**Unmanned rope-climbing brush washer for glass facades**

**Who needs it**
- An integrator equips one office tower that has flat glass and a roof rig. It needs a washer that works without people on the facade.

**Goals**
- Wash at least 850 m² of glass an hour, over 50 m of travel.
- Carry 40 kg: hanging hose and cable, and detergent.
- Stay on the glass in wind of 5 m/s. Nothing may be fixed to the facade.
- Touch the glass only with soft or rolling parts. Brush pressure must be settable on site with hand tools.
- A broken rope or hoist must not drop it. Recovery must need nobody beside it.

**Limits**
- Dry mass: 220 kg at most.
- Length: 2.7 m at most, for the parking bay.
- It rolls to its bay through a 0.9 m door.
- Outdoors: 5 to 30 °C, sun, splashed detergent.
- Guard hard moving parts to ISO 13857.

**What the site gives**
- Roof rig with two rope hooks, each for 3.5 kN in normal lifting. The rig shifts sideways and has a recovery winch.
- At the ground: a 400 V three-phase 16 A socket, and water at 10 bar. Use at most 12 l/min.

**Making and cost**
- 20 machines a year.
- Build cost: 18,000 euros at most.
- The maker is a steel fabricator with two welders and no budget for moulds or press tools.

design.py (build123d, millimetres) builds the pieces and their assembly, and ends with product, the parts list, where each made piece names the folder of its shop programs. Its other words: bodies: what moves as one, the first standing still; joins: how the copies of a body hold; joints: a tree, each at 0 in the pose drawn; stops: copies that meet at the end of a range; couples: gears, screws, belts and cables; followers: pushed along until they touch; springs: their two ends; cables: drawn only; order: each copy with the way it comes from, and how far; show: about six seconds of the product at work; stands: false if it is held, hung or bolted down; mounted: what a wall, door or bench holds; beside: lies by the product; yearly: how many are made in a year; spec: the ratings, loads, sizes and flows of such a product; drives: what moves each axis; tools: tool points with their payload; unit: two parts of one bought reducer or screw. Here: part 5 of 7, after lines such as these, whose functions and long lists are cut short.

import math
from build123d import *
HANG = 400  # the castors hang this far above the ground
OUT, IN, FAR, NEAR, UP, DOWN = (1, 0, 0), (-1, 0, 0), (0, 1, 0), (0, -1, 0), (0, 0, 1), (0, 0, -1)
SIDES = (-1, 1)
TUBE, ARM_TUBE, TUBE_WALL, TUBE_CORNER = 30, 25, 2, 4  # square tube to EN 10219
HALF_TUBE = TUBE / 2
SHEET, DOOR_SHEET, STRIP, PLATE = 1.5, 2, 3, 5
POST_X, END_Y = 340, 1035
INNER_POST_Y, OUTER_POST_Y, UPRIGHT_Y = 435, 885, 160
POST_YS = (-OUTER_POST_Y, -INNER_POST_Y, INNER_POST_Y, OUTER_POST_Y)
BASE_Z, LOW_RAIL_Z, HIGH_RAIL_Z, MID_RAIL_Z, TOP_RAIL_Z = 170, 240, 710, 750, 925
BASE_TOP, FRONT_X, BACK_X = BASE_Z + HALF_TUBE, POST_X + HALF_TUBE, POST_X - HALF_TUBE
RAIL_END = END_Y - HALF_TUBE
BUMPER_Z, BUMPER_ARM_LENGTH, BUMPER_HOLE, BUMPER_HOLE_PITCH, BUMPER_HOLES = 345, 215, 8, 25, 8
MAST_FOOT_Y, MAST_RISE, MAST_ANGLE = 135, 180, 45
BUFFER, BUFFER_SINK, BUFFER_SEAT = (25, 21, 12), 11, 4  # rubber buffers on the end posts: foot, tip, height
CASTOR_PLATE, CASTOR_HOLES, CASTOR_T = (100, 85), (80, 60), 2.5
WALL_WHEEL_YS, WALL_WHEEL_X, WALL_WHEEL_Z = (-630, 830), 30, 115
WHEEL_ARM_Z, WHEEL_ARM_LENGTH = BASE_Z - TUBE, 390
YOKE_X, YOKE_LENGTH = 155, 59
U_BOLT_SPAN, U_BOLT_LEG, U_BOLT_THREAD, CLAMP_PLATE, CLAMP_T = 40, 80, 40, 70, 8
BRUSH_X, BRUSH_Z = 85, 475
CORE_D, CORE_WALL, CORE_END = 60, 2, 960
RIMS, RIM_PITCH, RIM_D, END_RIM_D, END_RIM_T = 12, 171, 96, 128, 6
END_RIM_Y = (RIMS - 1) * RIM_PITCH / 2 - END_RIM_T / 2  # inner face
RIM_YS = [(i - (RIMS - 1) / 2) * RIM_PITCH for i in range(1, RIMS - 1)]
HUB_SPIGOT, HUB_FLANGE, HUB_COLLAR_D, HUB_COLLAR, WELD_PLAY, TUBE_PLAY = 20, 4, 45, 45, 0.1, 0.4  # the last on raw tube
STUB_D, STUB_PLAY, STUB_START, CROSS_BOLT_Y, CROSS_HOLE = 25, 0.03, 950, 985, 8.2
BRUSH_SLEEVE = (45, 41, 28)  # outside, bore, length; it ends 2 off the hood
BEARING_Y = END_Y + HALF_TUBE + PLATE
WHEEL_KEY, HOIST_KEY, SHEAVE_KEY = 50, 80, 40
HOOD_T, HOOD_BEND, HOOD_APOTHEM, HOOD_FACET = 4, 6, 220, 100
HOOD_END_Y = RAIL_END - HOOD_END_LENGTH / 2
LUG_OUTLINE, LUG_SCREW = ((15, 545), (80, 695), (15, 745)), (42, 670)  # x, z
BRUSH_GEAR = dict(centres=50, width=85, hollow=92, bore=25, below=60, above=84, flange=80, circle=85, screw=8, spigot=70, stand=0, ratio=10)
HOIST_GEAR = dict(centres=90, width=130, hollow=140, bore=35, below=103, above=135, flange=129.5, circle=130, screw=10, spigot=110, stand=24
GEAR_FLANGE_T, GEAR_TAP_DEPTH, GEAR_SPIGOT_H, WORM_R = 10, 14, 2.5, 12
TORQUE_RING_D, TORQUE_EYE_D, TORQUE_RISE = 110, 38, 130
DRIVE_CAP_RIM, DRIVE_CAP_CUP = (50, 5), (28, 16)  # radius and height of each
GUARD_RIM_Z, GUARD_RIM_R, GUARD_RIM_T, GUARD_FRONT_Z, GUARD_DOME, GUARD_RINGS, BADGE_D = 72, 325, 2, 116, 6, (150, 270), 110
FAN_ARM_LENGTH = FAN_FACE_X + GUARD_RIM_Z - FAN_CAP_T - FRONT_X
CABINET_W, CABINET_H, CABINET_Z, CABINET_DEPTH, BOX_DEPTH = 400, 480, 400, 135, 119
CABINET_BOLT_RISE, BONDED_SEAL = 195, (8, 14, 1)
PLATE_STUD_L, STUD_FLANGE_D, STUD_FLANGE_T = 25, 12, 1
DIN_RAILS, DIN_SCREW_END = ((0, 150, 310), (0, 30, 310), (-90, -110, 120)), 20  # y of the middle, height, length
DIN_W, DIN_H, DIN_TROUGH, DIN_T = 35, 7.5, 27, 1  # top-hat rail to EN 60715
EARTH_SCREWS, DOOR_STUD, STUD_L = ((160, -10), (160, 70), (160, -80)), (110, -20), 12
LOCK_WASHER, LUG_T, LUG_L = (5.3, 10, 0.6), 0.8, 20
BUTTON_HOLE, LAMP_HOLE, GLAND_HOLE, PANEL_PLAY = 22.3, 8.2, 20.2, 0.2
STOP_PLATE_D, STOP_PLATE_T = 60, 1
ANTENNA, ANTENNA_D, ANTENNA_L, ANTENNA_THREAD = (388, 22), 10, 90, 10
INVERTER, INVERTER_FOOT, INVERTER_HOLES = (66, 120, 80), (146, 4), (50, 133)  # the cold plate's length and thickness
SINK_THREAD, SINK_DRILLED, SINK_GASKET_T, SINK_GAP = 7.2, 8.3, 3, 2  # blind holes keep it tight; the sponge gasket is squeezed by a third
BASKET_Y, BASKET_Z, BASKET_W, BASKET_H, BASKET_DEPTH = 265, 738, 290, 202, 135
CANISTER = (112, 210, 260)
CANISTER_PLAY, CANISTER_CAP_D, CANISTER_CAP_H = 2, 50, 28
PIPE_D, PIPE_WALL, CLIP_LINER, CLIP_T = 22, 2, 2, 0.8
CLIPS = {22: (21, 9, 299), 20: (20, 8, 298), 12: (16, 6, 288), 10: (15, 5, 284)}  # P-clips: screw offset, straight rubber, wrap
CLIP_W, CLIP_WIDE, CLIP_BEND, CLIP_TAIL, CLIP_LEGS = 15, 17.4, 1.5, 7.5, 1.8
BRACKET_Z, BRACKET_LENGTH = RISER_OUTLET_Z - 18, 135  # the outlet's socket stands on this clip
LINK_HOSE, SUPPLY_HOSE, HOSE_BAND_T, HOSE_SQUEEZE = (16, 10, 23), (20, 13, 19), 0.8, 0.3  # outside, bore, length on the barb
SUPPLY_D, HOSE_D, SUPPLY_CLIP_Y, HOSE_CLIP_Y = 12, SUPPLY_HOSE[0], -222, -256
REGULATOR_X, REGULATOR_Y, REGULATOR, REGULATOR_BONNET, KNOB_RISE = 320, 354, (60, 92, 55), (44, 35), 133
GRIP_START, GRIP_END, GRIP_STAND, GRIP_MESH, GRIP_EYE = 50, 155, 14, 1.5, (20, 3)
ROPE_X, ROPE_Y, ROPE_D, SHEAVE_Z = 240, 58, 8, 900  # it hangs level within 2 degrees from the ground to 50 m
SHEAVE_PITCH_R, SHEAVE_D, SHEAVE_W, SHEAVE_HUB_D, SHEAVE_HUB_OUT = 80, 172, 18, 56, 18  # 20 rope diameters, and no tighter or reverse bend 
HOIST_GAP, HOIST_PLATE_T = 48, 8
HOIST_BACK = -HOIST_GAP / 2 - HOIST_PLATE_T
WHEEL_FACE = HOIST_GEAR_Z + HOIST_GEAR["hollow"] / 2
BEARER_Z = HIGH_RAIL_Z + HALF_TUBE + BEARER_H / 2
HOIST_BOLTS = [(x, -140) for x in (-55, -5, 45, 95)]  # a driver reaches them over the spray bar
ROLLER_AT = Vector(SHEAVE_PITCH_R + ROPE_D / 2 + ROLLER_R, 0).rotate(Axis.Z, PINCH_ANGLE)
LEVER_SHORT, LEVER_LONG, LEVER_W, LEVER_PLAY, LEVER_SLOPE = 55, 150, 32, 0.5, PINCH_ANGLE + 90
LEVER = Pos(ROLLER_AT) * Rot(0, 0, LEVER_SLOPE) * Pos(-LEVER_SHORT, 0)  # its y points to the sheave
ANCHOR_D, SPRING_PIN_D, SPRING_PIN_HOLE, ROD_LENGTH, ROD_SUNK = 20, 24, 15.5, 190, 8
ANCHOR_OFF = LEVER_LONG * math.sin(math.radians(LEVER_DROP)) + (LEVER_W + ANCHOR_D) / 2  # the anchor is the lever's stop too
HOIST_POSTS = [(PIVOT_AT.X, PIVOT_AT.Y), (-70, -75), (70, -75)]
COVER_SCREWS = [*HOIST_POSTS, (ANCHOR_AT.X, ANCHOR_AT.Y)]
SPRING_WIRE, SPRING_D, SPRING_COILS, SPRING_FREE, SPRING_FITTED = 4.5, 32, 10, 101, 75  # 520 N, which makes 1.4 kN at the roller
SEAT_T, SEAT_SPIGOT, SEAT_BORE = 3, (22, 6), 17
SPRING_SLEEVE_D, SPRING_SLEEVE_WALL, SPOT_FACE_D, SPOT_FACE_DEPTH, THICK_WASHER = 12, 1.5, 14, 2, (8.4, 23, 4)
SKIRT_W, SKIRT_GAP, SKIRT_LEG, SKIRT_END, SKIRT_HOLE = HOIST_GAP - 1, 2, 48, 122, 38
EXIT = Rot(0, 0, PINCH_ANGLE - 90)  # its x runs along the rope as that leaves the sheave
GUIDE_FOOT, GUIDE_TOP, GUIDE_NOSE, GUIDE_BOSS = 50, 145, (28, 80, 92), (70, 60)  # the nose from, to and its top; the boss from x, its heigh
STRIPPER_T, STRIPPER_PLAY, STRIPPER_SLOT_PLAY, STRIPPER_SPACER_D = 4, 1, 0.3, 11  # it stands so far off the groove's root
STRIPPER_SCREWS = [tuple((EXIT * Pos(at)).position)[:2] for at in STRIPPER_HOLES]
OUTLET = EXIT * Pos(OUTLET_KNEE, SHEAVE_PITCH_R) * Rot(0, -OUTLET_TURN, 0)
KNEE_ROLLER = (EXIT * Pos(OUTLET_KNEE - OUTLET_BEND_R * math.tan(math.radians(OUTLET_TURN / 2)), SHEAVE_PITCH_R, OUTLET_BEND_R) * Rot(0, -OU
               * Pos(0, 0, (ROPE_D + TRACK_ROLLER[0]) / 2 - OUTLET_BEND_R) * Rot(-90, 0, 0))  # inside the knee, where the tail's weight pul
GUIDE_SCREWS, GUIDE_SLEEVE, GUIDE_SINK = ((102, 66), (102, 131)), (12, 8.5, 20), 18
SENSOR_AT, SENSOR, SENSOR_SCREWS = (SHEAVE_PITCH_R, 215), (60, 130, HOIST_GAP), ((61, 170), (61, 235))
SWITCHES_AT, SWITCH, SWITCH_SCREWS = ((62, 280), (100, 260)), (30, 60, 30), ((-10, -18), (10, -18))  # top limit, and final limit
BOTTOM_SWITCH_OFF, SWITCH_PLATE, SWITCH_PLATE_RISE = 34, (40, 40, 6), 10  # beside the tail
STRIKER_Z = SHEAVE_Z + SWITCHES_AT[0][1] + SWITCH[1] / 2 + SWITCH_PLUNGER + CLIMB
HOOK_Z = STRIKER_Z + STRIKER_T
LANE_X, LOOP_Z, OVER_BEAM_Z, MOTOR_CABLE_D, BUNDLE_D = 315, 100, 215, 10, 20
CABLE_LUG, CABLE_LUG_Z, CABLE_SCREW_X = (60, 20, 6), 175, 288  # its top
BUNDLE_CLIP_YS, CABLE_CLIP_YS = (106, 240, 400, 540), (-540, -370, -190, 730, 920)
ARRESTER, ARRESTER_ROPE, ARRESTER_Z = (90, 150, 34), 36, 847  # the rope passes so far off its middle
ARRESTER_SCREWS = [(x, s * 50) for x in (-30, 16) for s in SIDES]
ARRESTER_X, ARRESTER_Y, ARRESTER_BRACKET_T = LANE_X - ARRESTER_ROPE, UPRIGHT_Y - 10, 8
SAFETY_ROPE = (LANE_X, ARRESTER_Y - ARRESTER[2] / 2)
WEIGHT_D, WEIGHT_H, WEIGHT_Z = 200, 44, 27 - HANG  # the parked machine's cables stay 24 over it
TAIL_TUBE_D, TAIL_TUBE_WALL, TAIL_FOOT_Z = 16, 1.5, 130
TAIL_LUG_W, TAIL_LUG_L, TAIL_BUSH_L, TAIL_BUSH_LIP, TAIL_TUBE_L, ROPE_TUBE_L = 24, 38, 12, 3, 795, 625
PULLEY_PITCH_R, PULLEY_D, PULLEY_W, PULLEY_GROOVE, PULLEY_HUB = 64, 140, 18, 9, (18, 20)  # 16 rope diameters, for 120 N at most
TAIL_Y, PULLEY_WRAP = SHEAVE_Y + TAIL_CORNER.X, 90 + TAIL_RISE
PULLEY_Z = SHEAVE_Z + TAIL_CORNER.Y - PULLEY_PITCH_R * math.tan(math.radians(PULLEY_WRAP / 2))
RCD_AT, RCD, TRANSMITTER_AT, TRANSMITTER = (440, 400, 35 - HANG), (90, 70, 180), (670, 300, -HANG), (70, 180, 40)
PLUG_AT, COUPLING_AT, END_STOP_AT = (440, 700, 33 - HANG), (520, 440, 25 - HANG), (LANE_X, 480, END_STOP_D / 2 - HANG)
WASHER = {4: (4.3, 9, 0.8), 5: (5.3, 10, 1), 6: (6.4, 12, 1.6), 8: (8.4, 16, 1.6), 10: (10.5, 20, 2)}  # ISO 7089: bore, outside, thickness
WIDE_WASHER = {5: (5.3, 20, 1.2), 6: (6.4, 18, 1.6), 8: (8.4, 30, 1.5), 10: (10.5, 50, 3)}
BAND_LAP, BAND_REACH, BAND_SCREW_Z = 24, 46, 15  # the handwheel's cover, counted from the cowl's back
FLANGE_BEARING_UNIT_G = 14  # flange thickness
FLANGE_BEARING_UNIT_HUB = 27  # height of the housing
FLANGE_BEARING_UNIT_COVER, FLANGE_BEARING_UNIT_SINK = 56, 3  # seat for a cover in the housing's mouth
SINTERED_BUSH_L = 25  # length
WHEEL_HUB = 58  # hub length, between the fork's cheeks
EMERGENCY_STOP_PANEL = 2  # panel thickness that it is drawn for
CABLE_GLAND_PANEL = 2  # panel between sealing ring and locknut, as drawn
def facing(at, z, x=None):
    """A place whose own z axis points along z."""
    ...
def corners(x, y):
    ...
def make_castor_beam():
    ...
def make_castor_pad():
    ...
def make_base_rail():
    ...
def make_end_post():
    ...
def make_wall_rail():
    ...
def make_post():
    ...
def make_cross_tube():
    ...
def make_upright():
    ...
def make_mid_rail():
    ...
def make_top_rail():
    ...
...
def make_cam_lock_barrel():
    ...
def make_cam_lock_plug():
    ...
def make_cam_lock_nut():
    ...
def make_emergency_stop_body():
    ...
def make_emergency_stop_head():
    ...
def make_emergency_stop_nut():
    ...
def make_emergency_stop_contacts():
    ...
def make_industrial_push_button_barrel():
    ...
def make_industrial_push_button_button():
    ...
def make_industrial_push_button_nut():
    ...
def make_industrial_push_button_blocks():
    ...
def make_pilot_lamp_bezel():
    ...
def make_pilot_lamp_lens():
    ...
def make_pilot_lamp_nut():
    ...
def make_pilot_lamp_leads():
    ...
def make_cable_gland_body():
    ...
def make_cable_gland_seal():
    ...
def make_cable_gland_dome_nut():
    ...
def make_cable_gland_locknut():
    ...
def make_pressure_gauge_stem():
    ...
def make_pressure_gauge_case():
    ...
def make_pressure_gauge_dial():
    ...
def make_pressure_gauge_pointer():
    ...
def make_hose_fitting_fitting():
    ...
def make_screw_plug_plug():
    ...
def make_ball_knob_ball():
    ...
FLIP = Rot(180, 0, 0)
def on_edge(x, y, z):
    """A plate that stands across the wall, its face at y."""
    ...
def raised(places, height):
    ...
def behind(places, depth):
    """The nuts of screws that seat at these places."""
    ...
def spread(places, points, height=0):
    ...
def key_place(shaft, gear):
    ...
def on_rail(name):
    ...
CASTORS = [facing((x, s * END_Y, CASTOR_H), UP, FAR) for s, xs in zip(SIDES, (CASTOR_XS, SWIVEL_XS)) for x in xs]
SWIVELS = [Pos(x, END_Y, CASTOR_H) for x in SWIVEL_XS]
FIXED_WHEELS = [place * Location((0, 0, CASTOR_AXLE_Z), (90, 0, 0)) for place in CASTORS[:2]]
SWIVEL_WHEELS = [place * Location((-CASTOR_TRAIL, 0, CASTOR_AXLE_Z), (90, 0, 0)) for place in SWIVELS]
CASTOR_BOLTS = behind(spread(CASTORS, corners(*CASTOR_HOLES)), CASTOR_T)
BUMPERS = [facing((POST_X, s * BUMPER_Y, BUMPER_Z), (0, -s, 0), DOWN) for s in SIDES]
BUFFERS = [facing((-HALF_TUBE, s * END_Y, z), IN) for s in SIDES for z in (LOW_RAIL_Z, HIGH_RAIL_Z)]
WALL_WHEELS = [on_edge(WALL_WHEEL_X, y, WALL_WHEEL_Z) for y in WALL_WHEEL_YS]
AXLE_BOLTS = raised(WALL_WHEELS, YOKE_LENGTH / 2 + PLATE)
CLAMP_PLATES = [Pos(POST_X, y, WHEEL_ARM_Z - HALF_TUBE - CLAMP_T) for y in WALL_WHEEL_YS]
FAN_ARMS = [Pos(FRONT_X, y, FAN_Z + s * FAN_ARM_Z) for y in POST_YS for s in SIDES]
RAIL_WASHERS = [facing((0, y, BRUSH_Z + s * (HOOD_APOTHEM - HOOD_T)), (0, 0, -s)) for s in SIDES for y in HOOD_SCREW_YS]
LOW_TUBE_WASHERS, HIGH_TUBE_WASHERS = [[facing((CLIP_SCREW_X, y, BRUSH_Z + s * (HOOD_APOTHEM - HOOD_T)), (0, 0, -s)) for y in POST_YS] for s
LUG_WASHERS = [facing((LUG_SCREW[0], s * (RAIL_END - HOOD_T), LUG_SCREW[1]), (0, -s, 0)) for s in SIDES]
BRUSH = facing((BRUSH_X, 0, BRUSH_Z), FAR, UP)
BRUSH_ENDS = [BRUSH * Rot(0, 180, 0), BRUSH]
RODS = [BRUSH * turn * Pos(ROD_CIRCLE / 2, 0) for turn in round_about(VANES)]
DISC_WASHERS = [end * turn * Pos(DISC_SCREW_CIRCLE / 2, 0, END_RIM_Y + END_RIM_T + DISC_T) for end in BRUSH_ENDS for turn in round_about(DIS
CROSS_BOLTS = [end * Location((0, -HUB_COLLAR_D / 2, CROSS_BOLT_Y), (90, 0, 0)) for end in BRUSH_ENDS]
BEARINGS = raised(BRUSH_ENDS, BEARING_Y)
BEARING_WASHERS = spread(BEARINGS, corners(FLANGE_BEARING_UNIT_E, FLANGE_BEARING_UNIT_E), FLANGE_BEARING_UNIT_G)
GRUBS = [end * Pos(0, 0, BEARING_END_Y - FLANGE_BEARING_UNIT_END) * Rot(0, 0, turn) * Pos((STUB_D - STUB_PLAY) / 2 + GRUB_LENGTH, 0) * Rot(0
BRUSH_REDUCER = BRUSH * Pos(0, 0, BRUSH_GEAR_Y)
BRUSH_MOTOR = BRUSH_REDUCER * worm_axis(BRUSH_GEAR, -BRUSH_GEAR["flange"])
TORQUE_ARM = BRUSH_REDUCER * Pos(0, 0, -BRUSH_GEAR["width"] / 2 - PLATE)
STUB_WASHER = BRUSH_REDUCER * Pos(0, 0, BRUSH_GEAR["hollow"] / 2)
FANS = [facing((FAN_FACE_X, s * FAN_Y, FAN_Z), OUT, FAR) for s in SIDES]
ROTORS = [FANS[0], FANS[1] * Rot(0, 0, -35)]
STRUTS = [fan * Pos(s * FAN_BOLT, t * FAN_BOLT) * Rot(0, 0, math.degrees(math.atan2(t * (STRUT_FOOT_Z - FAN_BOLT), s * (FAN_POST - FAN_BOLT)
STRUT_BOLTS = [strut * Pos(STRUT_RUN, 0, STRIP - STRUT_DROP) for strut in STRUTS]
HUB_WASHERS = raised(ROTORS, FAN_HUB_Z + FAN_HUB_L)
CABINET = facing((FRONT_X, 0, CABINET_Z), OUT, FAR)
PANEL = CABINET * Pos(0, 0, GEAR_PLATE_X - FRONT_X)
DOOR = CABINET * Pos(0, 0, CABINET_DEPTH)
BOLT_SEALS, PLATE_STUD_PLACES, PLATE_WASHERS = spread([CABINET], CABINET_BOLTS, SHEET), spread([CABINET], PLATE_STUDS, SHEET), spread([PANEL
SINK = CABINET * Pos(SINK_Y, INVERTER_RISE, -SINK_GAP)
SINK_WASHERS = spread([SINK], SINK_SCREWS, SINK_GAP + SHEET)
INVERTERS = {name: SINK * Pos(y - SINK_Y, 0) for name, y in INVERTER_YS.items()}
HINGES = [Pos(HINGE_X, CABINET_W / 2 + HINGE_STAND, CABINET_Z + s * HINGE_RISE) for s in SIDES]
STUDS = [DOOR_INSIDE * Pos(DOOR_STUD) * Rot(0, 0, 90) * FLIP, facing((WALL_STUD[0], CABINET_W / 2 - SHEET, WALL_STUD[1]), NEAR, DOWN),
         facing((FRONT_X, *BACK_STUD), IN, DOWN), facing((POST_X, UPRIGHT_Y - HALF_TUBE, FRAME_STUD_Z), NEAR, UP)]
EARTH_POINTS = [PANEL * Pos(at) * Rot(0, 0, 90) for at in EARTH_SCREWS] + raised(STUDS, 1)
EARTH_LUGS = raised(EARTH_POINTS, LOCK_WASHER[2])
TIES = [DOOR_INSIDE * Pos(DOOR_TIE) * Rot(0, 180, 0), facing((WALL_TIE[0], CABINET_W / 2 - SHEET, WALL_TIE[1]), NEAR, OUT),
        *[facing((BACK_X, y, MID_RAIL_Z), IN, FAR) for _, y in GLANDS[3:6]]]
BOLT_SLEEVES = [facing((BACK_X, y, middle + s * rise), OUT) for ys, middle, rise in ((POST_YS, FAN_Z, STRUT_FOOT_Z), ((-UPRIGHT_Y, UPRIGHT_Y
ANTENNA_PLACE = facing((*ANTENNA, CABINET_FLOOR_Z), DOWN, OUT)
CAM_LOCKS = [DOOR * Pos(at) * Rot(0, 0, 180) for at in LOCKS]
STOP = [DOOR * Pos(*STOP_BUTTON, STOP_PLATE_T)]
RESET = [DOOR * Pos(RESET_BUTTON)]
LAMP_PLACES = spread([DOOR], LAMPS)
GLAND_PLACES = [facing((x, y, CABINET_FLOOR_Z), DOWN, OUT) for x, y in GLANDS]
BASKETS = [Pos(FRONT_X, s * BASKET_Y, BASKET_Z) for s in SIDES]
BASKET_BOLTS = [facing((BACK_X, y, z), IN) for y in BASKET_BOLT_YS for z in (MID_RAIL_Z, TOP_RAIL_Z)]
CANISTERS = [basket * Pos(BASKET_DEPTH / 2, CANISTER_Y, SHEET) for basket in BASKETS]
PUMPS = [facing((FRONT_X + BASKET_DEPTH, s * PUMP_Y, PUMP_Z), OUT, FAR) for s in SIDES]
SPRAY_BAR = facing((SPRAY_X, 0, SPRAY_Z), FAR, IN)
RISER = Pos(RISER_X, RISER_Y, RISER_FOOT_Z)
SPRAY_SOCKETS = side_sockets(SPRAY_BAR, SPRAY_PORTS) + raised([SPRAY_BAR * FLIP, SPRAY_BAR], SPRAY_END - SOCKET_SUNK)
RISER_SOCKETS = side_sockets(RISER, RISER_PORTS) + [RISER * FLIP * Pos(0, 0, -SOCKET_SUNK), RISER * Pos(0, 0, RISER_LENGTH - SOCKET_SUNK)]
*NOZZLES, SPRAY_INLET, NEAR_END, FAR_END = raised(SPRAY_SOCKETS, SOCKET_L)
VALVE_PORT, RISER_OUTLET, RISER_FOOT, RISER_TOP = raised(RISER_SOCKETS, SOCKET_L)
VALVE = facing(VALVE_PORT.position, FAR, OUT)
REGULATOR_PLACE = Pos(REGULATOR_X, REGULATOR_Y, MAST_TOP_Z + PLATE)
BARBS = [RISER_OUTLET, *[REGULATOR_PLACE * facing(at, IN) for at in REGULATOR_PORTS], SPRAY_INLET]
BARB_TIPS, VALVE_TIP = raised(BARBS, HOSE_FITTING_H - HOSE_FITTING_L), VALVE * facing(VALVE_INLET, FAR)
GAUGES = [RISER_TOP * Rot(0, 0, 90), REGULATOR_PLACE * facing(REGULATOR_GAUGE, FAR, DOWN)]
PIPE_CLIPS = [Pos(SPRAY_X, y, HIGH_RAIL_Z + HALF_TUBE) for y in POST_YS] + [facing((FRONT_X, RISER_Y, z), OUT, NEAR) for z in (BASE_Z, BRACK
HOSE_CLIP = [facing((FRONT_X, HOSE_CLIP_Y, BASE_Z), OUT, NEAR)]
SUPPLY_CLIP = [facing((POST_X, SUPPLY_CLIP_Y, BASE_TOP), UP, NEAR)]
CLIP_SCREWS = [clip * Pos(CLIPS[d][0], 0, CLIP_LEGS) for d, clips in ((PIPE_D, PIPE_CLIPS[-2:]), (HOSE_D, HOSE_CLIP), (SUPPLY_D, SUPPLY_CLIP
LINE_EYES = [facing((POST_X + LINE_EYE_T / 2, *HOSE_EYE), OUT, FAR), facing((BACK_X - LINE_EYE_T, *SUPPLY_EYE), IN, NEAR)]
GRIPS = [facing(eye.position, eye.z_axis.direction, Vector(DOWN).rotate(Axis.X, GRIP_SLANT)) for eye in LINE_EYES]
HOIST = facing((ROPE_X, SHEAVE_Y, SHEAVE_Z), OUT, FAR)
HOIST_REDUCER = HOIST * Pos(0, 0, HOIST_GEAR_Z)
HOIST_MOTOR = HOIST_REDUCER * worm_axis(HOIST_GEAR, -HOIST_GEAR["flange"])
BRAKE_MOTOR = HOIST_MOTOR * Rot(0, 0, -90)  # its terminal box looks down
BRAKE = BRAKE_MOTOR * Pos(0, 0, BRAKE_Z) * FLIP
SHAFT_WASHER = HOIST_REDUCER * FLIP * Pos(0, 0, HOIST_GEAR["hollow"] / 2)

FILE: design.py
HOIST_NUTS = spread([HOIST], HOIST_BOLTS, -HOIST_GAP / 2)
COVER_WASHERS = spread([HOIST], COVER_SCREWS, HOIST_GAP / 2 + STRIP)
SKIRT = Pos(0, 0, (SKIRT_W - HOIST_GAP) / 2) * Rot(-90, 0, 0)
SPRING_AXIS = HOIST * LEVER * facing((LEVER_LONG, 0, 0), NEAR, OUT)  # from the spring pin upward
SPRING_FOOT = SPRING_AXIS * Pos(0, 0, SPRING_PIN_D / 2 + SEAT_T)
SPRING_TOP = SPRING_FOOT * Pos(0, 0, SPRING_FITTED + SEAT_T)
GUIDE_SLEEVES = spread([HOIST], GUIDE_SCREWS, -HOIST_GAP / 2)
SWITCHES = spread([HOIST], SWITCHES_AT, HOIST_BACK - SWITCH[2]) + [facing((BACK_X - SWITCH_PLATE[2] - SWITCH[2], TAIL_Y + BOTTOM_SWITCH_OFF, BASE_Z), OUT, NEAR)]
ARRESTER_PLACE = on_edge(ARRESTER_X, ARRESTER_Y, ARRESTER_Z)
STRIPPER_SPACERS = spread([HOIST], STRIPPER_SCREWS, -HOIST_GAP / 2)
TAIL_TUBE, ROPE_TUBE = Pos(LANE_X, TAIL_Y, TAIL_FOOT_Z), Pos(*SAFETY_ROPE, TAIL_FOOT_Z)
LUG_ZS = (TOP_RAIL_Z - HALF_TUBE - STRIP, MID_RAIL_Z - HALF_TUBE - STRIP, BASE_TOP)
TAIL_LUGS = [*[Pos(LANE_X, TAIL_Y, z) for z in LUG_ZS], *[Pos(*SAFETY_ROPE, z) for z in LUG_ZS[1:]]]
TAIL_HEADING = Vector(OUTLET.x_axis.direction.Z, OUTLET.x_axis.direction.X, 0)
PULLEY = facing((LANE_X, TAIL_Y, PULLEY_Z), TAIL_HEADING.cross(Vector(UP)), TAIL_HEADING) * Pos(-PULLEY_PITCH_R, 0)  # its y is up, its z points to the bracket
PULLEY_HUB_END = PULLEY * Pos(0, 0, -PULLEY_HUB[1] / 2)
CABLE_LUGS = [Pos(CABLE_SCREW_X, y, CABLE_LUG_Z) for y in (*BUNDLE_CLIP_YS, *CABLE_CLIP_YS)]
BUNDLE_CLIPS, CABLE_CLIPS = [[Pos(CABLE_SCREW_X - CLIPS[d][0], y, CABLE_LUG_Z) for y in ys] for d, ys in ((BUNDLE_D, BUNDLE_CLIP_YS), (MOTOR_CABLE_D, CABLE_CLIP_YS))]

PLACES = {
    # Frame
    "Base rail": [facing((POST_X, 0, BASE_Z), UP, FAR)],
    "Castor beam": [Pos(-HALF_TUBE, s * END_Y, BASE_Z) for s in SIDES],
    "Castor pad": CASTORS,
    "End post": [facing((0, s * END_Y, BASE_TOP), OUT, UP) for s in SIDES],
    "Wall rail": [facing((0, 0, z), UP, FAR) for z in (LOW_RAIL_Z, HIGH_RAIL_Z)],
    "Post": [facing((POST_X, y, BASE_TOP), OUT, UP) for y in POST_YS],
    "Cross tube": [Pos(HALF_TUBE, y, z) for z in (LOW_RAIL_Z, HIGH_RAIL_Z) for y in POST_YS] + [Pos(HALF_TUBE, s * UPRIGHT_Y, HIGH_RAIL_Z) for s in SIDES],
    "Upright": [facing((POST_X, s * UPRIGHT_Y, BASE_TOP), OUT, UP) for s in SIDES],
    "Mid rail": [facing((POST_X, 0, MID_RAIL_Z), OUT, FAR)],
    "Top rail": [facing((POST_X, 0, TOP_RAIL_Z), OUT, FAR)],
    "Top arm": [Pos(BACK_X, s * OUTER_POST_Y, TOP_RAIL_Z + TUBE) for s in SIDES],
    "Gusset": [on_edge(POST_X, s * (INNER_POST_Y + HALF_TUBE + STRIP / 2) + STRIP / 2, LOW_RAIL_Z) for s in SIDES],
    "Hood lug": [on_edge(LUG_SCREW[0], s * (RAIL_END + PLATE / 2) + PLATE / 2, LUG_SCREW[1]) for s in SIDES],
    "Bearing plate": [on_edge(BRUSH_X, s * (BEARING_Y - PLATE / 2) + PLATE / 2, BRUSH_Z) for s in SIDES],
    "Brush sleeve": raised(BRUSH_ENDS, BEARING_Y - PLATE - BRUSH_SLEEVE[2]),
    "Bumper arm": [facing((POST_X, s * (OUTER_POST_Y + HALF_TUBE), BUMPER_Z), OUT, (0, s, 0)) for s in SIDES],
    "Bumper cap": BUMPERS,
    "Fan arm": FAN_ARMS,
    "Fan arm cap": [arm * facing((FAN_ARM_LENGTH, 0, 0), OUT, FAR) for arm in FAN_ARMS],
    "Riser bracket": [facing((POST_X, HALF_TUBE - INNER_POST_Y, BRACKET_Z), OUT, FAR)],
    "Mast": [facing((POST_X, MAST_FOOT_Y, TOP_RAIL_Z + HALF_TUBE), UP, FAR) * Rot(0, -MAST_ANGLE, 0)],
    "Regulator plate": raised([REGULATOR_PLACE], -PLATE),
    "Hoist bearer": [facing((ROPE_X + HOIST_BACK - HALF_TUBE, 0, BEARER_Z), OUT, FAR)],
    "Bearer sleeve": spread([HOIST], HOIST_BOLTS, HOIST_BACK - TUBE),
    "Bolt sleeve": BOLT_SLEEVES,
    "Tail tube": [TAIL_TUBE],
    "Safety rope tube": [ROPE_TUBE],
    "Tail lug": TAIL_LUGS,
    "Tail bush": [TAIL_TUBE * Pos(0, 0, TAIL_TUBE_L), TAIL_TUBE * FLIP, ROPE_TUBE * Pos(0, 0, ROPE_TUBE_L), ROPE_TUBE * FLIP],
    "Pulley bracket": raised([PULLEY], PULLEY_HUB[1] / 2),
    "Pulley band": [PULLEY * Rot(0, 0, PULLEY_WRAP) * Rot(-90, 0, 0)],
    "Pulley nut": raised([PULLEY], PULLEY_HUB[1] / 2 + PLATE),
    "Tail pulley": [PULLEY],
    "Tail pulley hub": [PULLEY_HUB_END],
    "Pulley screw": [PULLEY_HUB_END * FLIP],
    "Cable lug": CABLE_LUGS,
    "Bundle clip": BUNDLE_CLIPS,
    "Bundle clip liner": BUNDLE_CLIPS,
    "Cable clip": CABLE_CLIPS,
    "Cable clip liner": CABLE_CLIPS,
    "Cable clip screw": raised(CABLE_LUGS, CLIP_LEGS),
    "Arrester bracket": [ARRESTER_PLACE],
    "Switch plate": raised(SWITCHES[2:], SWITCH[2]),
    "Line eye": LINE_EYES,
    "Rivet nut": BUFFERS,
    "Buffer": BUFFERS,
    "Buffer screw": raised(BUFFERS, BUFFER_SEAT),
    "Torque pin": [facing((0, END_Y + HALF_TUBE, BRUSH_Z + TORQUE_RISE), FAR)],
    # Castors and wheels
    "Fixed castor bracket": CASTORS[:2],
    "Fixed castor centre": FIXED_WHEELS,
    "Fixed castor tyre": FIXED_WHEELS,
    "Swivel castor plate": CASTORS[2:],
    "Swivel castor fork": SWIVELS,
    "Swivel castor pedal": SWIVELS,
    "Swivel castor centre": SWIVEL_WHEELS,
    "Swivel castor tyre": SWIVEL_WHEELS,
    "Castor bolt": CASTOR_BOLTS,
    "Castor nut": [nut * Rot(0, 0, 45) for nut in behind(CASTOR_BOLTS, CASTOR_T + PLATE)],
    "Bumper head": BUMPERS,
    "Bumper fork": BUMPERS,
    "Bumper wheel": BUMPERS,
    "Wheel arm": [Pos(YOKE_X + HALF_TUBE, y, WHEEL_ARM_Z) for y in WALL_WHEEL_YS],
    "Wheel stop": [facing((BACK_X - PLATE, y, WHEEL_ARM_Z + HALF_TUBE), OUT, FAR) for y in WALL_WHEEL_YS],
    "Wheel yoke": [facing((YOKE_X, y, WHEEL_ARM_Z), UP, FAR) for y in WALL_WHEEL_YS],
    "Wheel cheek": [wheel * Pos(0, 0, z) for wheel in WALL_WHEELS for z in (YOKE_LENGTH / 2, -YOKE_LENGTH / 2 - PLATE)],
    "Wheel sleeve": raised(WALL_WHEELS, -YOKE_LENGTH / 2),
    "Wall wheel centre": raised(WALL_WHEELS, -WHEEL_HUB / 2),
    "Wall wheel tread": raised(WALL_WHEELS, -WHEEL_HUB / 2),
    "Wall wheel bearing": raised(WALL_WHEELS, -WHEEL_HUB / 2),
    "Axle bolt": AXLE_BOLTS,
    "Axle nut": behind(AXLE_BOLTS, YOKE_LENGTH + 2 * PLATE),
    "U-bolt": [Pos(POST_X, y + s * U_BOLT_SPAN / 2, BASE_TOP) for y in WALL_WHEEL_YS for s in SIDES],
    "Clamp plate": CLAMP_PLATES,
    "Clamp nut": behind(spread(CLAMP_PLATES, corners(U_BOLT_SPAN, U_BOLT_SPAN)), 0),
    # Hood
    "Hood middle": [Pos(BRUSH_X, 0, BRUSH_Z)],
    "Hood end": [Pos(BRUSH_X, -HOOD_END_Y, BRUSH_Z) * FLIP, Pos(BRUSH_X, HOOD_END_Y, BRUSH_Z)],
    "Hood end plate": [on_edge(BRUSH_X, s * (RAIL_END - HOOD_T / 2) + HOOD_T / 2, BRUSH_Z) for s in SIDES],
    "Hood washer": RAIL_WASHERS + LOW_TUBE_WASHERS + HIGH_TUBE_WASHERS + LUG_WASHERS,
    "Hood screw": raised(RAIL_WASHERS + LOW_TUBE_WASHERS, WIDE_WASHER[6][2]),
    "Lug screw": raised(LUG_WASHERS, WIDE_WASHER[6][2]),
    "Hood nut": behind(RAIL_WASHERS + LOW_TUBE_WASHERS, HOOD_T + TUBE) + behind(LUG_WASHERS, HOOD_T + PLATE),
    # Brush and its drive
    "Brush tube": [BRUSH],
    "Brush rim": [BRUSH * Pos(0, 0, y - STRIP / 2) for y in RIM_YS],
    "Brush end rim": raised(BRUSH_ENDS, END_RIM_Y),
    "Brush hub": raised(BRUSH_ENDS, CORE_END),
    "Brush vane": [rod * Rot(90, 0, 0) for rod in RODS],
    "Brush rod": RODS,
    "Brush disc": raised(BRUSH_ENDS, END_RIM_Y + END_RIM_T),
    "Disc washer": DISC_WASHERS,
    "Disc screw": raised(DISC_WASHERS, WASHER[6][2]),
    "Idle stub": raised(BRUSH_ENDS[:1], STUB_START),
    "Drive stub": raised(BRUSH_ENDS[1:], STUB_START),
    "Cross bolt": CROSS_BOLTS,
    "Cross nut": behind(CROSS_BOLTS, HUB_COLLAR_D),
    "Bearing housing": BEARINGS,
    "Bearing outer ring": BEARINGS,
    "Bearing inner ring": BEARINGS,
    "Grub screw": GRUBS,
    "Bearing cap": raised(BEARINGS[:1], FLANGE_BEARING_UNIT_HUB - FLANGE_BEARING_UNIT_SINK),
    "Bearing ring": raised(BEARINGS[1:], FLANGE_BEARING_UNIT_HUB - FLANGE_BEARING_UNIT_SINK),
    "Bearing washer": BEARING_WASHERS,
    "Bearing bolt": raised(BEARING_WASHERS, WASHER[10][2]),
    "Bearing nut": behind(BEARING_WASHERS, FLANGE_BEARING_UNIT_G + PLATE),
    "Wheel key": [key_place(BRUSH_REDUCER, BRUSH_GEAR)],
    "Brush reducer case": [BRUSH_REDUCER],
    "Brush worm wheel": [BRUSH_REDUCER],
    "Brush worm": [BRUSH_REDUCER * worm_axis(BRUSH_GEAR, 0)],
    "Brush motor housing": [BRUSH_MOTOR * Rot(0, 0, -90)],
    "Brush motor cowl": [BRUSH_MOTOR * Rot(0, 0, -90)],
    "Brush motor shaft": [BRUSH_MOTOR],
    "Motor bolt": spread([BRUSH_MOTOR, HOIST_MOTOR], MOTOR_BOLTS, GEAR_FLANGE_T),
    "Torque arm": [TORQUE_ARM],
    "Torque arm screw": behind(spread([TORQUE_ARM], gear_bolts(BRUSH_GEAR)), 0),
    "Rubber bush": [TORQUE_ARM * Pos(TORQUE_RISE, -BRUSH_X)],
    "Stub washer": [STUB_WASHER],
    "Stub screw": raised([STUB_WASHER], WIDE_WASHER[8][2]),
    "Drive cap": raised([BRUSH_REDUCER], BRUSH_GEAR["width"] / 2),
    "Drive cap screw": spread([BRUSH_REDUCER], gear_bolts(BRUSH_GEAR), BRUSH_GEAR["width"] / 2 + DRIVE_CAP_RIM[1]),
    # Fans
    "Fan strut": STRUTS,
    "Strut bolt": STRUT_BOLTS,
    "Fan motor": FANS,
    "Fan rotor": ROTORS,
    "Impeller": ROTORS,
    "Hub washer": HUB_WASHERS,
    "Hub screw": raised(HUB_WASHERS, WIDE_WASHER[5][2]),
    "Rear guard": FANS,
    "Front guard": FANS,
    "Guard badge": raised(FANS, GUARD_FRONT_Z + GUARD_DOME + STRIP / 2),
    "Fan motor bolt": raised(STRUTS, 2 * STRIP),
    "Guard screw": spread(FANS, GUARD_LUGS, GUARD_RIM_Z + 2 * GUARD_RIM_T),
    # Cabinet
    "Cabinet box": [CABINET],
    "Cabinet frame": raised([CABINET], BOX_DEPTH),
    "Cabinet door": [DOOR],
    "Hinge lower half": HINGES,
    "Hinge upper half": HINGES,
    "Hinge pin": HINGES,
    "Door gasket": raised([DOOR], -DOOR_SHEET),
    "Lock barrel": CAM_LOCKS,
    "Lock plug": CAM_LOCKS,
    "Lock nut": CAM_LOCKS,
    "Stop plate": raised(STOP, -STOP_PLATE_T),
    "Stop button body": STOP,
    "Stop button head": STOP,
    "Stop button nut": raised(STOP, EMERGENCY_STOP_PANEL - DOOR_SHEET - STOP_PLATE_T),
    "Stop button contacts": STOP,
    "Reset barrel": RESET,
    "Reset button": RESET,
    "Reset nut": RESET,
    "Reset contacts": RESET,
    "Lamp bezel": LAMP_PLACES,
    "Lamp lens": LAMP_PLACES,
    "Lamp nut": LAMP_PLACES,
    "Lamp leads": LAMP_PLACES,
    "Gland body": GLAND_PLACES,
    "Gland seal": GLAND_PLACES,
    "Gland dome nut": GLAND_PLACES,
    "Gland locknut": raised(GLAND_PLACES, CABLE_GLAND_PANEL - SHEET),
    "Bolt seal": BOLT_SEALS,
    "Plate spacer": raised(PLATE_STUD_PLACES, STUD_FLANGE_T),
    "Gear plate": raised([PANEL], -PLATE),
    "Plate stud": PLATE_STUD_PLACES,
    "Plate washer": PLATE_WASHERS,
    "Plate nut": raised(PLATE_WASHERS, WASHER[6][2]),
    "Heat sink": [SINK],
    "Sink gasket": raised([SINK], SINK_GAP - SINK_GASKET_T),
    "Sink washer": SINK_WASHERS,
    "Sink screw": raised(SINK_WASHERS, WASHER[4][2]),
    "Cabinet bolt": raised(BOLT_SEALS, BONDED_SEAL[2]),
    "Top-hat rail": spread([PANEL], [rail[:2] for rail in DIN_RAILS[:2]]),
    "Short top-hat rail": [PANEL * Pos(DIN_RAILS[2][:2])],
    "Rail screw": spread([PANEL], DIN_SCREWS, DIN_T),
    "Earth stud": STUDS,
    "Earth lock washer": EARTH_POINTS,
    "Earth lug": EARTH_LUGS,
    "Earth screw": raised(EARTH_LUGS[:len(EARTH_SCREWS)], LUG_T),
    "Earth nut": raised(EARTH_LUGS[len(EARTH_SCREWS):], LUG_T),
    "Cable tie": TIES,
    "Antenna": [ANTENNA_PLACE],
    "Antenna nut": behind([ANTENNA_PLACE], SHEET),
    "Isolator": [on_rail("Isolator")],
    "Phase relay": [on_rail("Phase relay")],
    "Load limiter": [on_rail("Load limiter")],
    "Tilt switch": [on_rail("Tilt switch")],
    "Power supply": [on_rail("Power supply")],
    "Safety relay": [on_rail("Safety relay")],
    "Controller": [on_rail("Controller")],
    "Radio receiver": [on_rail("Radio receiver")],
    "First contactor": [on_rail("First contactor")],
    "Second contactor": [on_rail("Second contactor")],
    "Overload relay": [on_rail("Overload relay")],
    "Terminal row": [on_rail("Terminal row")],
    "Reversing contactor": [on_rail("Reversing contactor")],
    "Fan inverter": [INVERTERS["Fan inverter"]],
    "Brush inverter": [INVERTERS["Brush inverter"]],
    "Inverter screw": spread([SINK], INVERTER_SCREWS, INVERTER_FOOT[1]),
    # Baskets and dosing
    "Basket back": BASKETS,
    "Basket front": BASKETS,
    "Basket divider": [basket * on_edge(BASKET_DEPTH / 2, 2 * SHEET - BASKET_W / 2 + CANISTER_PLAY + CANISTER[1], (BASKET_H + SHEET) / 2) for basket in BASKETS],
    "Basket bolt": BASKET_BOLTS,
    "Basket nut": behind(BASKET_BOLTS, TUBE + SHEET),
    "Canister": CANISTERS,
    "Pump case": PUMPS,
    "Pump head": PUMPS,
    "Pump screw": behind(spread(PUMPS, PUMP_SCREWS), SHEET),
    # Water
    "Spray bar": [SPRAY_BAR],
    "Riser": [RISER],
    "Pipe socket": SPRAY_SOCKETS + RISER_SOCKETS,
    "Nozzle": NOZZLES,
    "Pipe plug": [NEAR_END, FAR_END],
    "Hose barb": BARBS,
    "Link hose end": BARB_TIPS,
    "Link hose band": BARB_TIPS,
    "Supply hose end": [VALVE_TIP],
    "Supply hose band": [VALVE_TIP],
    "Water valve": [VALVE],
    "Drain valve": [RISER_FOOT],
    "Regulator": [REGULATOR_PLACE],
    "Regulator bolt": behind(spread([REGULATOR_PLACE], REGULATOR_BOLTS), PLATE),
    "Regulator knob": raised([REGULATOR_PLACE], KNOB_RISE),
    "Gauge stem": GAUGES,
    "Gauge case": GAUGES,
    "Gauge dial": GAUGES,
    "Gauge pointer": GAUGES,
    "Pipe clip": PIPE_CLIPS,
    "Pipe clip liner": PIPE_CLIPS,
    "Hose clip": HOSE_CLIP,
    "Hose clip liner": HOSE_CLIP,
    "Supply clip": SUPPLY_CLIP,
    "Supply clip liner": SUPPLY_CLIP,
    "Spray bar screw": raised(HIGH_TUBE_WASHERS, WIDE_WASHER[6][2]),
    "Spray bar nut": behind(HIGH_TUBE_WASHERS, HOOD_T + TUBE + CLIP_LEGS),
    "Clip screw": CLIP_SCREWS,
    "Clip nut": behind(CLIP_SCREWS, CLIP_LEGS + TUBE),
    "Hose grip": GRIPS[:1],
    "Supply grip": GRIPS[1:],
    "Grip screw": raised(GRIPS, GRIP_EYE[1]),
    # Hoist
    "Hoist plate": raised([HOIST], HOIST_BACK),
    "Hoist reducer case": [HOIST_REDUCER],
    "Hoist worm wheel": [HOIST_REDUCER],
    "Hoist worm": [HOIST_REDUCER * worm_axis(HOIST_GEAR, 0)],
    "Reducer screw": spread([HOIST], gear_bolts(HOIST_GEAR), -HOIST_GAP / 2),
    "Hoist motor housing": [BRAKE_MOTOR],
    "Hoist motor cowl": [BRAKE_MOTOR],
    "Hoist motor shaft": [HOIST_MOTOR],
    "Brake body": [BRAKE],
    "Brake plate": [BRAKE],
    "Brake rotor": [BRAKE * Rot(0, 0, 90)],
    "Brake seal": [BRAKE],

    "Brake release": [BRAKE],
    "Handwheel": raised([HOIST_MOTOR], HANDWHEEL_Z),
    "Handwheel band": raised([BRAKE_MOTOR], BRAKE_MOTOR_BACK),
    "Handwheel lid": raised([BRAKE_MOTOR], BRAKE_MOTOR_BACK - BAND_REACH),
    "Handwheel screw": [BRAKE_MOTOR * Pos(0, 0, BRAKE_MOTOR_BACK) * screw * Pos(0, 0, SHEET) for screw in BAND_SCREWS],
    "Hoist shaft": [HOIST],
    "Shaft spacer": raised([HOIST], WHEEL_FACE),
    "Sheave": [HOIST * Rot(0, 0, 90)],
    "Sheave key": [key_place(HOIST * Pos(0, 0, SHAFT_KEYS[1][0]), HOIST_GEAR)],
    "Hoist key": [key_place(HOIST_REDUCER, HOIST_GEAR)],
    "Shaft washer": [SHAFT_WASHER],
    "Shaft screw": raised([SHAFT_WASHER], WIDE_WASHER[10][2]),
    "Hoist post": spread([HOIST], HOIST_POSTS, -HOIST_GAP / 2),
    "Spring anchor": [HOIST * LEVER * Pos(LEVER_LONG, ANCHOR_OFF, -HOIST_GAP / 2)],
    "Post screw": behind(spread([HOIST], COVER_SCREWS, HOIST_BACK), 0),
    "Lever cheek": [HOIST * LEVER * Pos(0, 0, z) for z in (-LEVER_INSIDE - PLATE, LEVER_INSIDE)],
    "Lever pin": [HOIST * LEVER * Pos(LEVER_SHORT, 0)],
    "Spring pin": [HOIST * LEVER * Pos(LEVER_LONG, 0)],
    "Pinch roller": [HOIST * Pos(ROLLER_AT)],
    "Roller bush": raised([HOIST * Pos(ROLLER_AT)], -SINTERED_BUSH_L / 2),
    "Pinch spring": [SPRING_FOOT],
    "Spring seat": [SPRING_FOOT * Pos(0, 0, -SEAT_T), SPRING_TOP * FLIP],
    "Spring rod": raised([SPRING_AXIS], ROD_LENGTH - ROD_SUNK - ANCHOR_OFF),
    "Spring sleeve": [SPRING_TOP],
    "Spring washer": [SPRING_TOP],
    "Spring nut": raised([SPRING_TOP], THICK_WASHER[2]),
    "Rope guide": [HOIST],
    "Guide sleeve": GUIDE_SLEEVES,
    "Guide washer": raised(GUIDE_SLEEVES, GUIDE_SLEEVE[2]),
    "Guide screw": raised(GUIDE_SLEEVES, GUIDE_SLEEVE[2] + WASHER[8][2]),
    "Stripper": raised([HOIST * EXIT], -STRIPPER_T / 2),
    "Stripper spacer": STRIPPER_SPACERS,
    "Stripper screw": raised(STRIPPER_SPACERS, (HOIST_GAP + STRIPPER_T) / 2),
    "Knee roller": [HOIST * KNEE_ROLLER],
    "Knee roller hub": [HOIST * KNEE_ROLLER],
    "Knee roller pin": raised([HOIST * KNEE_ROLLER], GUIDE_NOSE[2] - SHEAVE_PITCH_R),
    "Load sensor": [HOIST * Pos(SENSOR_AT)],
    "Sensor screw": spread([HOIST], SENSOR_SCREWS, SENSOR[2] / 2),
    "Hoist cover": raised([HOIST], HOIST_GAP / 2),
    "Upper skirt": [HOIST * LEVER * SKIRT],
    "Lower skirt": [HOIST * SKIRT],
    "Cover washer": COVER_WASHERS,
    "Cover screw": raised(COVER_WASHERS, WASHER[8][2]),
    "Arrester": [ARRESTER_PLACE],
    "Arrester screw": behind(spread([ARRESTER_PLACE], ARRESTER_SCREWS), ARRESTER_BRACKET_T),
    "Limit switch": SWITCHES,
    "Limit plunger": SWITCHES,
    "Switch screw": behind(spread(SWITCHES, SWITCH_SCREWS), 0),
    "Hoist bolt": behind(HOIST_NUTS, HOIST_PLATE_T + TUBE),
    "Hoist nut": HOIST_NUTS,
    # At the roof and on the ground
    "Rope eye": [Pos(ROPE_X, ROPE_Y, HOOK_Z), Pos(*SAFETY_ROPE, HOOK_Z)],
    "Striker": [Pos(ROPE_X, ROPE_Y, STRIKER_Z)],
    "Supply plug": [facing(PLUG_AT, FAR)],
    "Hose coupling": [facing(COUPLING_AT, FAR)],
    "Residual current device": [facing(RCD_AT, FAR, OUT)],
    "Tension weight": [Pos(*SAFETY_ROPE, WEIGHT_Z)],
    "End stop": [facing(END_STOP_AT, FAR)],
    "Radio transmitter": [Pos(TRANSMITTER_AT)],
}


def hung(name, piece):
    return [Pos(0, 0, HANG) * place * piece for place in PLACES[name]]


if __name__ == "__main__":
    assembly = Compound(children=[
        *hung("Base rail", make_base_rail()),  # Base rail
        *hung("Castor beam", make_castor_beam()),  # Castor beam
        *hung("Castor pad", make_castor_pad()),  # Castor pad
        *hung("End post", make_end_post()),  # End post
        *hung("Wall rail", make_wall_rail()),  # Wall rail
        *hung("Post", make_post()),  # Post
        *hung("Cross tube", make_cross_tube()),  # Cross tube
        *hung("Upright", make_upright()),  # Upright
        *hung("Mid rail", make_mid_rail()),  # Mid rail
        *hung("Top rail", make_top_rail()),  # Top rail
        *hung("Top arm", make_top_arm()),  # Top arm
        *hung("Gusset", make_gusset()),  # Gusset
        *hung("Hood lug", make_hood_lug()),  # Hood lug
        *hung("Bearing plate", make_bearing_plate()),  # Bearing plate
        *hung("Brush sleeve", make_brush_sleeve()),  # Brush sleeve
        *hung("Bumper arm", make_bumper_arm()),  # Bumper arm
        *hung("Bumper cap", make_bumper_cap()),  # Bumper cap
        *hung("Fan arm", make_fan_arm()),  # Fan arm
        *hung("Fan arm cap", make_fan_arm_cap()),  # Fan arm cap
        *hung("Riser bracket", make_riser_bracket()),  # Riser bracket
        *hung("Mast", make_mast()),  # Mast
        *hung("Regulator plate", make_regulator_plate()),  # Regulator plate
        *hung("Hoist bearer", make_hoist_bearer()),  # Hoist bearer
        *hung("Bearer sleeve", make_bearer_sleeve()),  # Bearer sleeve
        *hung("Bolt sleeve", make_bolt_sleeve()),  # Bolt sleeve
        *hung("Tail tube", make_tail_tube()),  # Tail tube
        *hung("Safety rope tube", make_safety_rope_tube()),  # Safety rope tube
        *hung("Tail lug", make_tail_lug()),  # Tail lug
        *hung("Tail bush", make_tail_bush()),  # Tail bush
        *hung("Pulley bracket", make_pulley_bracket()),  # Pulley bracket
        *hung("Pulley band", make_pulley_band()),  # Pulley band
        *hung("Pulley nut", make_weld_nut(10)),  # Pulley nut
        *hung("Tail pulley", make_tail_pulley()),  # Tail pulley
        *hung("Tail pulley hub", sleeve(PULLEY_HUB[0], 10.1, PULLEY_HUB[1])),  # Tail pulley hub
        *hung("Pulley screw", make_cap_screw(10, 35)),  # Pulley screw
        *hung("Cable lug", make_cable_lug()),  # Cable lug
        *hung("Bundle clip", make_clip_band(BUNDLE_D)),  # Bundle clip
        *hung("Bundle clip liner", make_clip_liner(BUNDLE_D)),  # Bundle clip liner
        *hung("Cable clip", make_clip_band(MOTOR_CABLE_D)),  # Cable clip
        *hung("Cable clip liner", make_clip_liner(MOTOR_CABLE_D)),  # Cable clip liner
        *hung("Cable clip screw", make_button_screw(6, 10)),  # Cable clip screw
        *hung("Arrester bracket", make_arrester_bracket()),  # Arrester bracket
        *hung("Switch plate", make_switch_plate()),  # Switch plate
        *hung("Line eye", make_line_eye()),  # Line eye
        *hung("Rivet nut", make_rivet_nut()),  # Rivet nut
        *hung("Buffer", make_buffer()),  # Buffer
        *hung("Buffer screw", make_button_screw(5, 12)),  # Buffer screw
        *hung("Torque pin", make_torque_pin()),  # Torque pin
        *hung("Fixed castor bracket", make_fixed_castor_bracket()),  # Fixed castor bracket
        *hung("Fixed castor centre", make_castor_centre()),  # Fixed castor centre
        *hung("Fixed castor tyre", make_castor_tyre()),  # Fixed castor tyre
        *hung("Swivel castor plate", make_swivel_castor_plate()),  # Swivel castor plate
        *hung("Swivel castor fork", make_swivel_castor_fork()),  # Swivel castor fork
        *hung("Swivel castor pedal", make_castor_pedal()),  # Swivel castor pedal
        *hung("Swivel castor centre", make_castor_centre()),  # Swivel castor centre
        *hung("Swivel castor tyre", make_castor_tyre()),  # Swivel castor tyre
        *hung("Castor bolt", make_hex_bolt(8, 16)),  # Castor bolt
        *hung("Castor nut", make_weld_nut(8)),  # Castor nut
        *hung("Bumper head", make_stem_castor_head()),  # Bumper head
        *hung("Bumper fork", make_stem_castor_fork()),  # Bumper fork
        *hung("Bumper wheel", make_stem_castor_wheel()),  # Bumper wheel
        *hung("Wheel arm", make_wheel_arm()),  # Wheel arm
        *hung("Wheel stop", make_wheel_stop()),  # Wheel stop
        *hung("Wheel yoke", make_wheel_yoke()),  # Wheel yoke
        *hung("Wheel cheek", make_wheel_cheek()),  # Wheel cheek
        *hung("Wheel sleeve", make_wheel_sleeve()),  # Wheel sleeve
        *hung("Wall wheel centre", make_wheel_centre()),  # Wall wheel centre
        *hung("Wall wheel tread", make_wheel_tread()),  # Wall wheel tread
        *hung("Wall wheel bearing", make_wheel_bearing()),  # Wall wheel bearing
        *hung("Axle bolt", make_hex_bolt(12, 90)),  # Axle bolt
        *hung("Axle nut", make_lock_nut(12)),  # Axle nut
        *hung("U-bolt", make_u_bolt()),  # U-bolt
        *hung("Clamp plate", make_clamp_plate()),  # Clamp plate
        *hung("Clamp nut", make_lock_nut(8)),  # Clamp nut
        *hung("Hood middle", make_hood_middle()),  # Hood middle
        *hung("Hood end", make_hood_end()),  # Hood end
        *hung("Hood end plate", make_hood_end_plate()),  # Hood end plate
        *hung("Hood washer", make_washer(*WIDE_WASHER[6])),  # Hood washer
        *hung("Hood screw", make_button_screw(6, 45)),  # Hood screw
        *hung("Lug screw", make_button_screw(6, 20)),  # Lug screw
        *hung("Hood nut", make_lock_nut(6)),  # Hood nut
        *hung("Brush tube", make_brush_tube()),  # Brush tube
        *hung("Brush rim", make_brush_rim()),  # Brush rim
        *hung("Brush end rim", make_brush_end_rim()),  # Brush end rim
        *hung("Brush hub", make_brush_hub()),  # Brush hub
        *hung("Brush vane", make_brush_vane()),  # Brush vane
        *hung("Brush rod", make_brush_rod()),  # Brush rod
        *hung("Brush disc", make_brush_disc()),  # Brush disc
        *hung("Disc washer", make_washer(*WASHER[6])),  # Disc washer
        *hung("Disc screw", make_button_screw(6, 16)),  # Disc screw
        *hung("Idle stub", make_idle_stub()),  # Idle stub
        *hung("Drive stub", make_drive_stub()),  # Drive stub
        *hung("Cross bolt", make_hex_bolt(8, 60)),  # Cross bolt
        *hung("Cross nut", make_lock_nut(8)),  # Cross nut
        *hung("Bearing housing", make_flange_bearing_unit_housing()),  # Bearing housing
        *hung("Bearing outer ring", make_flange_bearing_unit_outer_ring()),  # Bearing outer ring
        *hung("Bearing inner ring", make_flange_bearing_unit_inner_ring()),  # Bearing inner ring
        *hung("Grub screw", make_grub_screw()),  # Grub screw
        *hung("Bearing cap", make_bearing_cap()),  # Bearing cap
        *hung("Bearing ring", make_bearing_ring()),  # Bearing ring
        *hung("Bearing washer", make_washer(*WASHER[10])),  # Bearing washer
        *hung("Bearing bolt", make_hex_bolt(10, 35)),  # Bearing bolt
        *hung("Bearing nut", make_lock_nut(10)),  # Bearing nut
        *hung("Wheel key", make_parallel_key(BRUSH_GEAR, WHEEL_KEY)),  # Wheel key
        *hung("Brush reducer case", make_reducer_case(BRUSH_GEAR)),  # Brush reducer case
        *hung("Brush worm wheel", make_reducer_wheel(BRUSH_GEAR)),  # Brush worm wheel
        *hung("Brush worm", make_reducer_worm(BRUSH_GEAR)),  # Brush worm
        *hung("Brush motor housing", make_iec_motor_housing()),  # Brush motor housing
        *hung("Brush motor cowl", make_iec_motor_cowl()),  # Brush motor cowl
        *hung("Brush motor shaft", make_iec_motor_shaft()),  # Brush motor shaft
        *hung("Motor bolt", make_hex_bolt(6, 20)),  # Motor bolt
        *hung("Torque arm", make_torque_arm()),  # Torque arm
        *hung("Torque arm screw", make_cap_screw(8, 16)),  # Torque arm screw
        *hung("Rubber bush", make_rubber_bush()),  # Rubber bush
        *hung("Stub washer", make_washer(*WIDE_WASHER[8])),  # Stub washer
        *hung("Stub screw", make_hex_bolt(8, 20)),  # Stub screw
        *hung("Drive cap", make_drive_cap()),  # Drive cap
        *hung("Drive cap screw", make_cap_screw(8, 16)),  # Drive cap screw
        *hung("Fan strut", make_fan_strut()),  # Fan strut
        *hung("Strut bolt", make_hex_bolt(8, 20)),  # Strut bolt
        *hung("Fan motor", make_fan_motor()),  # Fan motor
        *hung("Fan rotor", make_fan_rotor()),  # Fan rotor
        *hung("Impeller", make_impeller()),  # Impeller
        *hung("Hub washer", make_washer(*WIDE_WASHER[5])),  # Hub washer
        *hung("Hub screw", make_cap_screw(5, 12)),  # Hub screw
        *hung("Rear guard", make_rear_guard()),  # Rear guard
        *hung("Front guard", make_front_guard()),  # Front guard
        *hung("Guard badge", make_guard_badge()),  # Guard badge
        *hung("Fan motor bolt", make_hex_bolt(6, 16)),  # Fan motor bolt
        *hung("Guard screw", make_button_screw(6, 12)),  # Guard screw
        *hung("Cabinet box", make_cabinet_box()),  # Cabinet box
        *hung("Cabinet frame", make_cabinet_frame()),  # Cabinet frame
        *hung("Cabinet door", make_cabinet_door()),  # Cabinet door
        *hung("Hinge lower half", make_hinge_post()),  # Hinge lower half
        *hung("Hinge upper half", make_hinge_flag()),  # Hinge upper half
        *hung("Hinge pin", make_hinge_pin()),  # Hinge pin
        *hung("Door gasket", make_door_gasket()),  # Door gasket
        *hung("Lock barrel", make_cam_lock_barrel()),  # Lock barrel
        *hung("Lock plug", make_cam_lock_plug()),  # Lock plug
        *hung("Lock nut", make_cam_lock_nut()),  # Lock nut
        *hung("Stop plate", make_washer(BUTTON_HOLE, STOP_PLATE_D, STOP_PLATE_T)),  # Stop plate
        *hung("Stop button body", make_emergency_stop_body()),  # Stop button body
        *hung("Stop button head", make_emergency_stop_head()),  # Stop button head
        *hung("Stop button nut", make_emergency_stop_nut()),  # Stop button nut
        *hung("Stop button contacts", make_emergency_stop_contacts()),  # Stop button contacts
        *hung("Reset barrel", make_industrial_push_button_barrel()),  # Reset barrel
        *hung("Reset button", make_industrial_push_button_button()),  # Reset button
        *hung("Reset nut", make_industrial_push_button_nut()),  # Reset nut
        *hung("Reset contacts", make_industrial_push_button_blocks()),  # Reset contacts
        *hung("Lamp bezel", make_pilot_lamp_bezel()),  # Lamp bezel
        *hung("Lamp lens", make_pilot_lamp_lens()),  # Lamp lens
        *hung("Lamp nut", make_pilot_lamp_nut()),  # Lamp nut
        *hung("Lamp leads", make_pilot_lamp_leads()),  # Lamp leads
        *hung("Gland body", make_cable_gland_body()),  # Gland body
        *hung("Gland seal", make_cable_gland_seal()),  # Gland seal
        *hung("Gland dome nut", make_cable_gland_dome_nut()),  # Gland dome nut
        *hung("Gland locknut", make_cable_gland_locknut()),  # Gland locknut
        *hung("Bolt seal", make_washer(*BONDED_SEAL)),  # Bolt seal
        *hung("Plate spacer", make_plate_spacer()),  # Plate spacer
        *hung("Gear plate", make_gear_plate()),  # Gear plate
        *hung("Plate stud", make_weld_stud(6, PLATE_STUD_L)),  # Plate stud
        *hung("Plate washer", make_washer(*WASHER[6])),  # Plate washer
        *hung("Plate nut", make_lock_nut(6)),  # Plate nut
        *hung("Heat sink", make_heat_sink()),  # Heat sink
        *hung("Sink gasket", make_sink_gasket()),  # Sink gasket
        *hung("Sink washer", make_washer(*WASHER[4])),  # Sink washer
        *hung("Sink screw", make_cap_screw(4, 10)),  # Sink screw
        *hung("Cabinet bolt", make_hex_bolt(8, 20)),  # Cabinet bolt
        *hung("Top-hat rail", make_din_rail(DIN_RAILS[0][2])),  # Top-hat rail
        *hung("Short top-hat rail", make_din_rail(DIN_RAILS[2][2])),  # Short top-hat rail
        *hung("Rail screw", make_button_screw(4, 6)),  # Rail screw
        *hung("Earth stud", make_weld_stud(5, STUD_L)),  # Earth stud
        *hung("Earth lock washer", make_washer(*LOCK_WASHER)),  # Earth lock washer
        *hung("Earth lug", make_earth_lug()),  # Earth lug
        *hung("Earth screw", make_cap_screw(5, 8)),  # Earth screw
        *hung("Earth nut", make_nut(5, 8, 4.7)),  # Earth nut
        *hung("Cable tie", make_cable_tie()),  # Cable tie
        *hung("Antenna", make_antenna()),  # Antenna
        *hung("Antenna nut", make_nut(ANTENNA_THREAD, 14, 3)),  # Antenna nut
        *hung("Isolator", make_switchgear("Isolator")),  # Isolator
        *hung("Phase relay", make_switchgear("Phase relay")),  # Phase relay
        *hung("Load limiter", make_switchgear("Load limiter")),  # Load limiter
        *hung("Tilt switch", make_switchgear("Tilt switch")),  # Tilt switch
        *hung("Power supply", make_switchgear("Power supply")),  # Power supply
        *hung("Safety relay", make_switchgear("Safety relay")),  # Safety relay
        *hung("Controller", make_switchgear("Controller")),  # Controller
        *hung("Radio receiver", make_switchgear("Radio receiver")),  # Radio receiver
        *hung("First contactor", make_switchgear("First contactor")),  # First contactor
        *hung("Second contactor", make_switchgear("Second contactor")),  # Second contactor
        *hung("Overload relay", make_switchgear("Overload relay")),  # Overload relay
        *hung("Terminal row", make_switchgear("Terminal row")),  # Terminal row
        *hung("Reversing contactor", make_switchgear("Reversing contactor")),  # Reversing contactor
        *hung("Fan inverter", make_inverter()),  # Fan inverter
        *hung("Brush inverter", make_inverter()),  # Brush inverter
        *hung("Inverter screw", make_cap_screw(4, 10)),  # Inverter screw
        *hung("Basket back", make_basket_back()),  # Basket back
        *hung("Basket front", make_basket_front()),  # Basket front
        *hung("Basket divider", make_basket_divider()),  # Basket divider
        *hung("Basket bolt", make_button_screw(6, 40)),  # Basket bolt
        *hung("Basket nut", make_weld_nut(6)),  # Basket nut
        *hung("Canister", make_canister()),  # Canister
        *hung("Pump case", make_pump_case()),  # Pump case
        *hung("Pump head", make_pump_head()),  # Pump head
        *hung("Pump screw", make_button_screw(4, 10)),  # Pump screw
        *hung("Spray bar", make_spray_bar()),  # Spray bar
        *hung("Riser", make_riser()),  # Riser
        *hung("Pipe socket", make_pipe_socket()),  # Pipe socket
        *hung("Nozzle", make_nozzle()),  # Nozzle
        *hung("Pipe plug", make_screw_plug_plug()),  # Pipe plug
        *hung("Hose barb", make_hose_fitting_fitting()),  # Hose barb
        *hung("Link hose end", make_hose_end(*LINK_HOSE)),  # Link hose end
        *hung("Link hose band", make_hose_band(*LINK_HOSE)),  # Link hose band
        *hung("Supply hose end", make_hose_end(*SUPPLY_HOSE)),  # Supply hose end
        *hung("Supply hose band", make_hose_band(*SUPPLY_HOSE)),  # Supply hose band
        *hung("Water valve", make_water_valve()),  # Water valve
        *hung("Drain valve", make_drain_valve()),  # Drain valve
        *hung("Regulator", make_regulator()),  # Regulator
        *hung("Regulator bolt", make_hex_bolt(6, 16)),  # Regulator bolt
        *hung("Regulator knob", make_ball_knob_ball()),  # Regulator knob
        *hung("Gauge stem", make_pressure_gauge_stem()),  # Gauge stem
        *hung("Gauge case", make_pressure_gauge_case()),  # Gauge case
        *hung("Gauge dial", make_pressure_gauge_dial()),  # Gauge dial
        *hung("Gauge pointer", make_pressure_gauge_pointer()),  # Gauge pointer
        *hung("Pipe clip", make_clip_band(PIPE_D)),  # Pipe clip
        *hung("Pipe clip liner", make_clip_liner(PIPE_D)),  # Pipe clip liner
        *hung("Hose clip", make_clip_band(HOSE_D)),  # Hose clip
        *hung("Hose clip liner", make_clip_liner(HOSE_D)),  # Hose clip liner
        *hung("Supply clip", make_clip_band(SUPPLY_D)),  # Supply clip
        *hung("Supply clip liner", make_clip_liner(SUPPLY_D)),  # Supply clip liner
        *hung("Spray bar screw", make_button_screw(6, 50)),  # Spray bar screw
        *hung("Spray bar nut", make_lock_nut(6)),  # Spray bar nut
        *hung("Clip screw", make_button_screw(6, 40)),  # Clip screw
        *hung("Clip nut", make_lock_nut(6)),  # Clip nut
        *hung("Hose grip", make_line_grip(HOSE_D)),  # Hose grip
        *hung("Supply grip", make_line_grip(SUPPLY_D)),  # Supply grip
        *hung("Grip screw", make_button_screw(8, 12)),  # Grip screw
        *hung("Hoist plate", make_hoist_plate()),  # Hoist plate
        *hung("Hoist reducer case", make_reducer_case(HOIST_GEAR)),  # Hoist reducer case
        *hung("Hoist worm wheel", make_reducer_wheel(HOIST_GEAR)),  # Hoist worm wheel
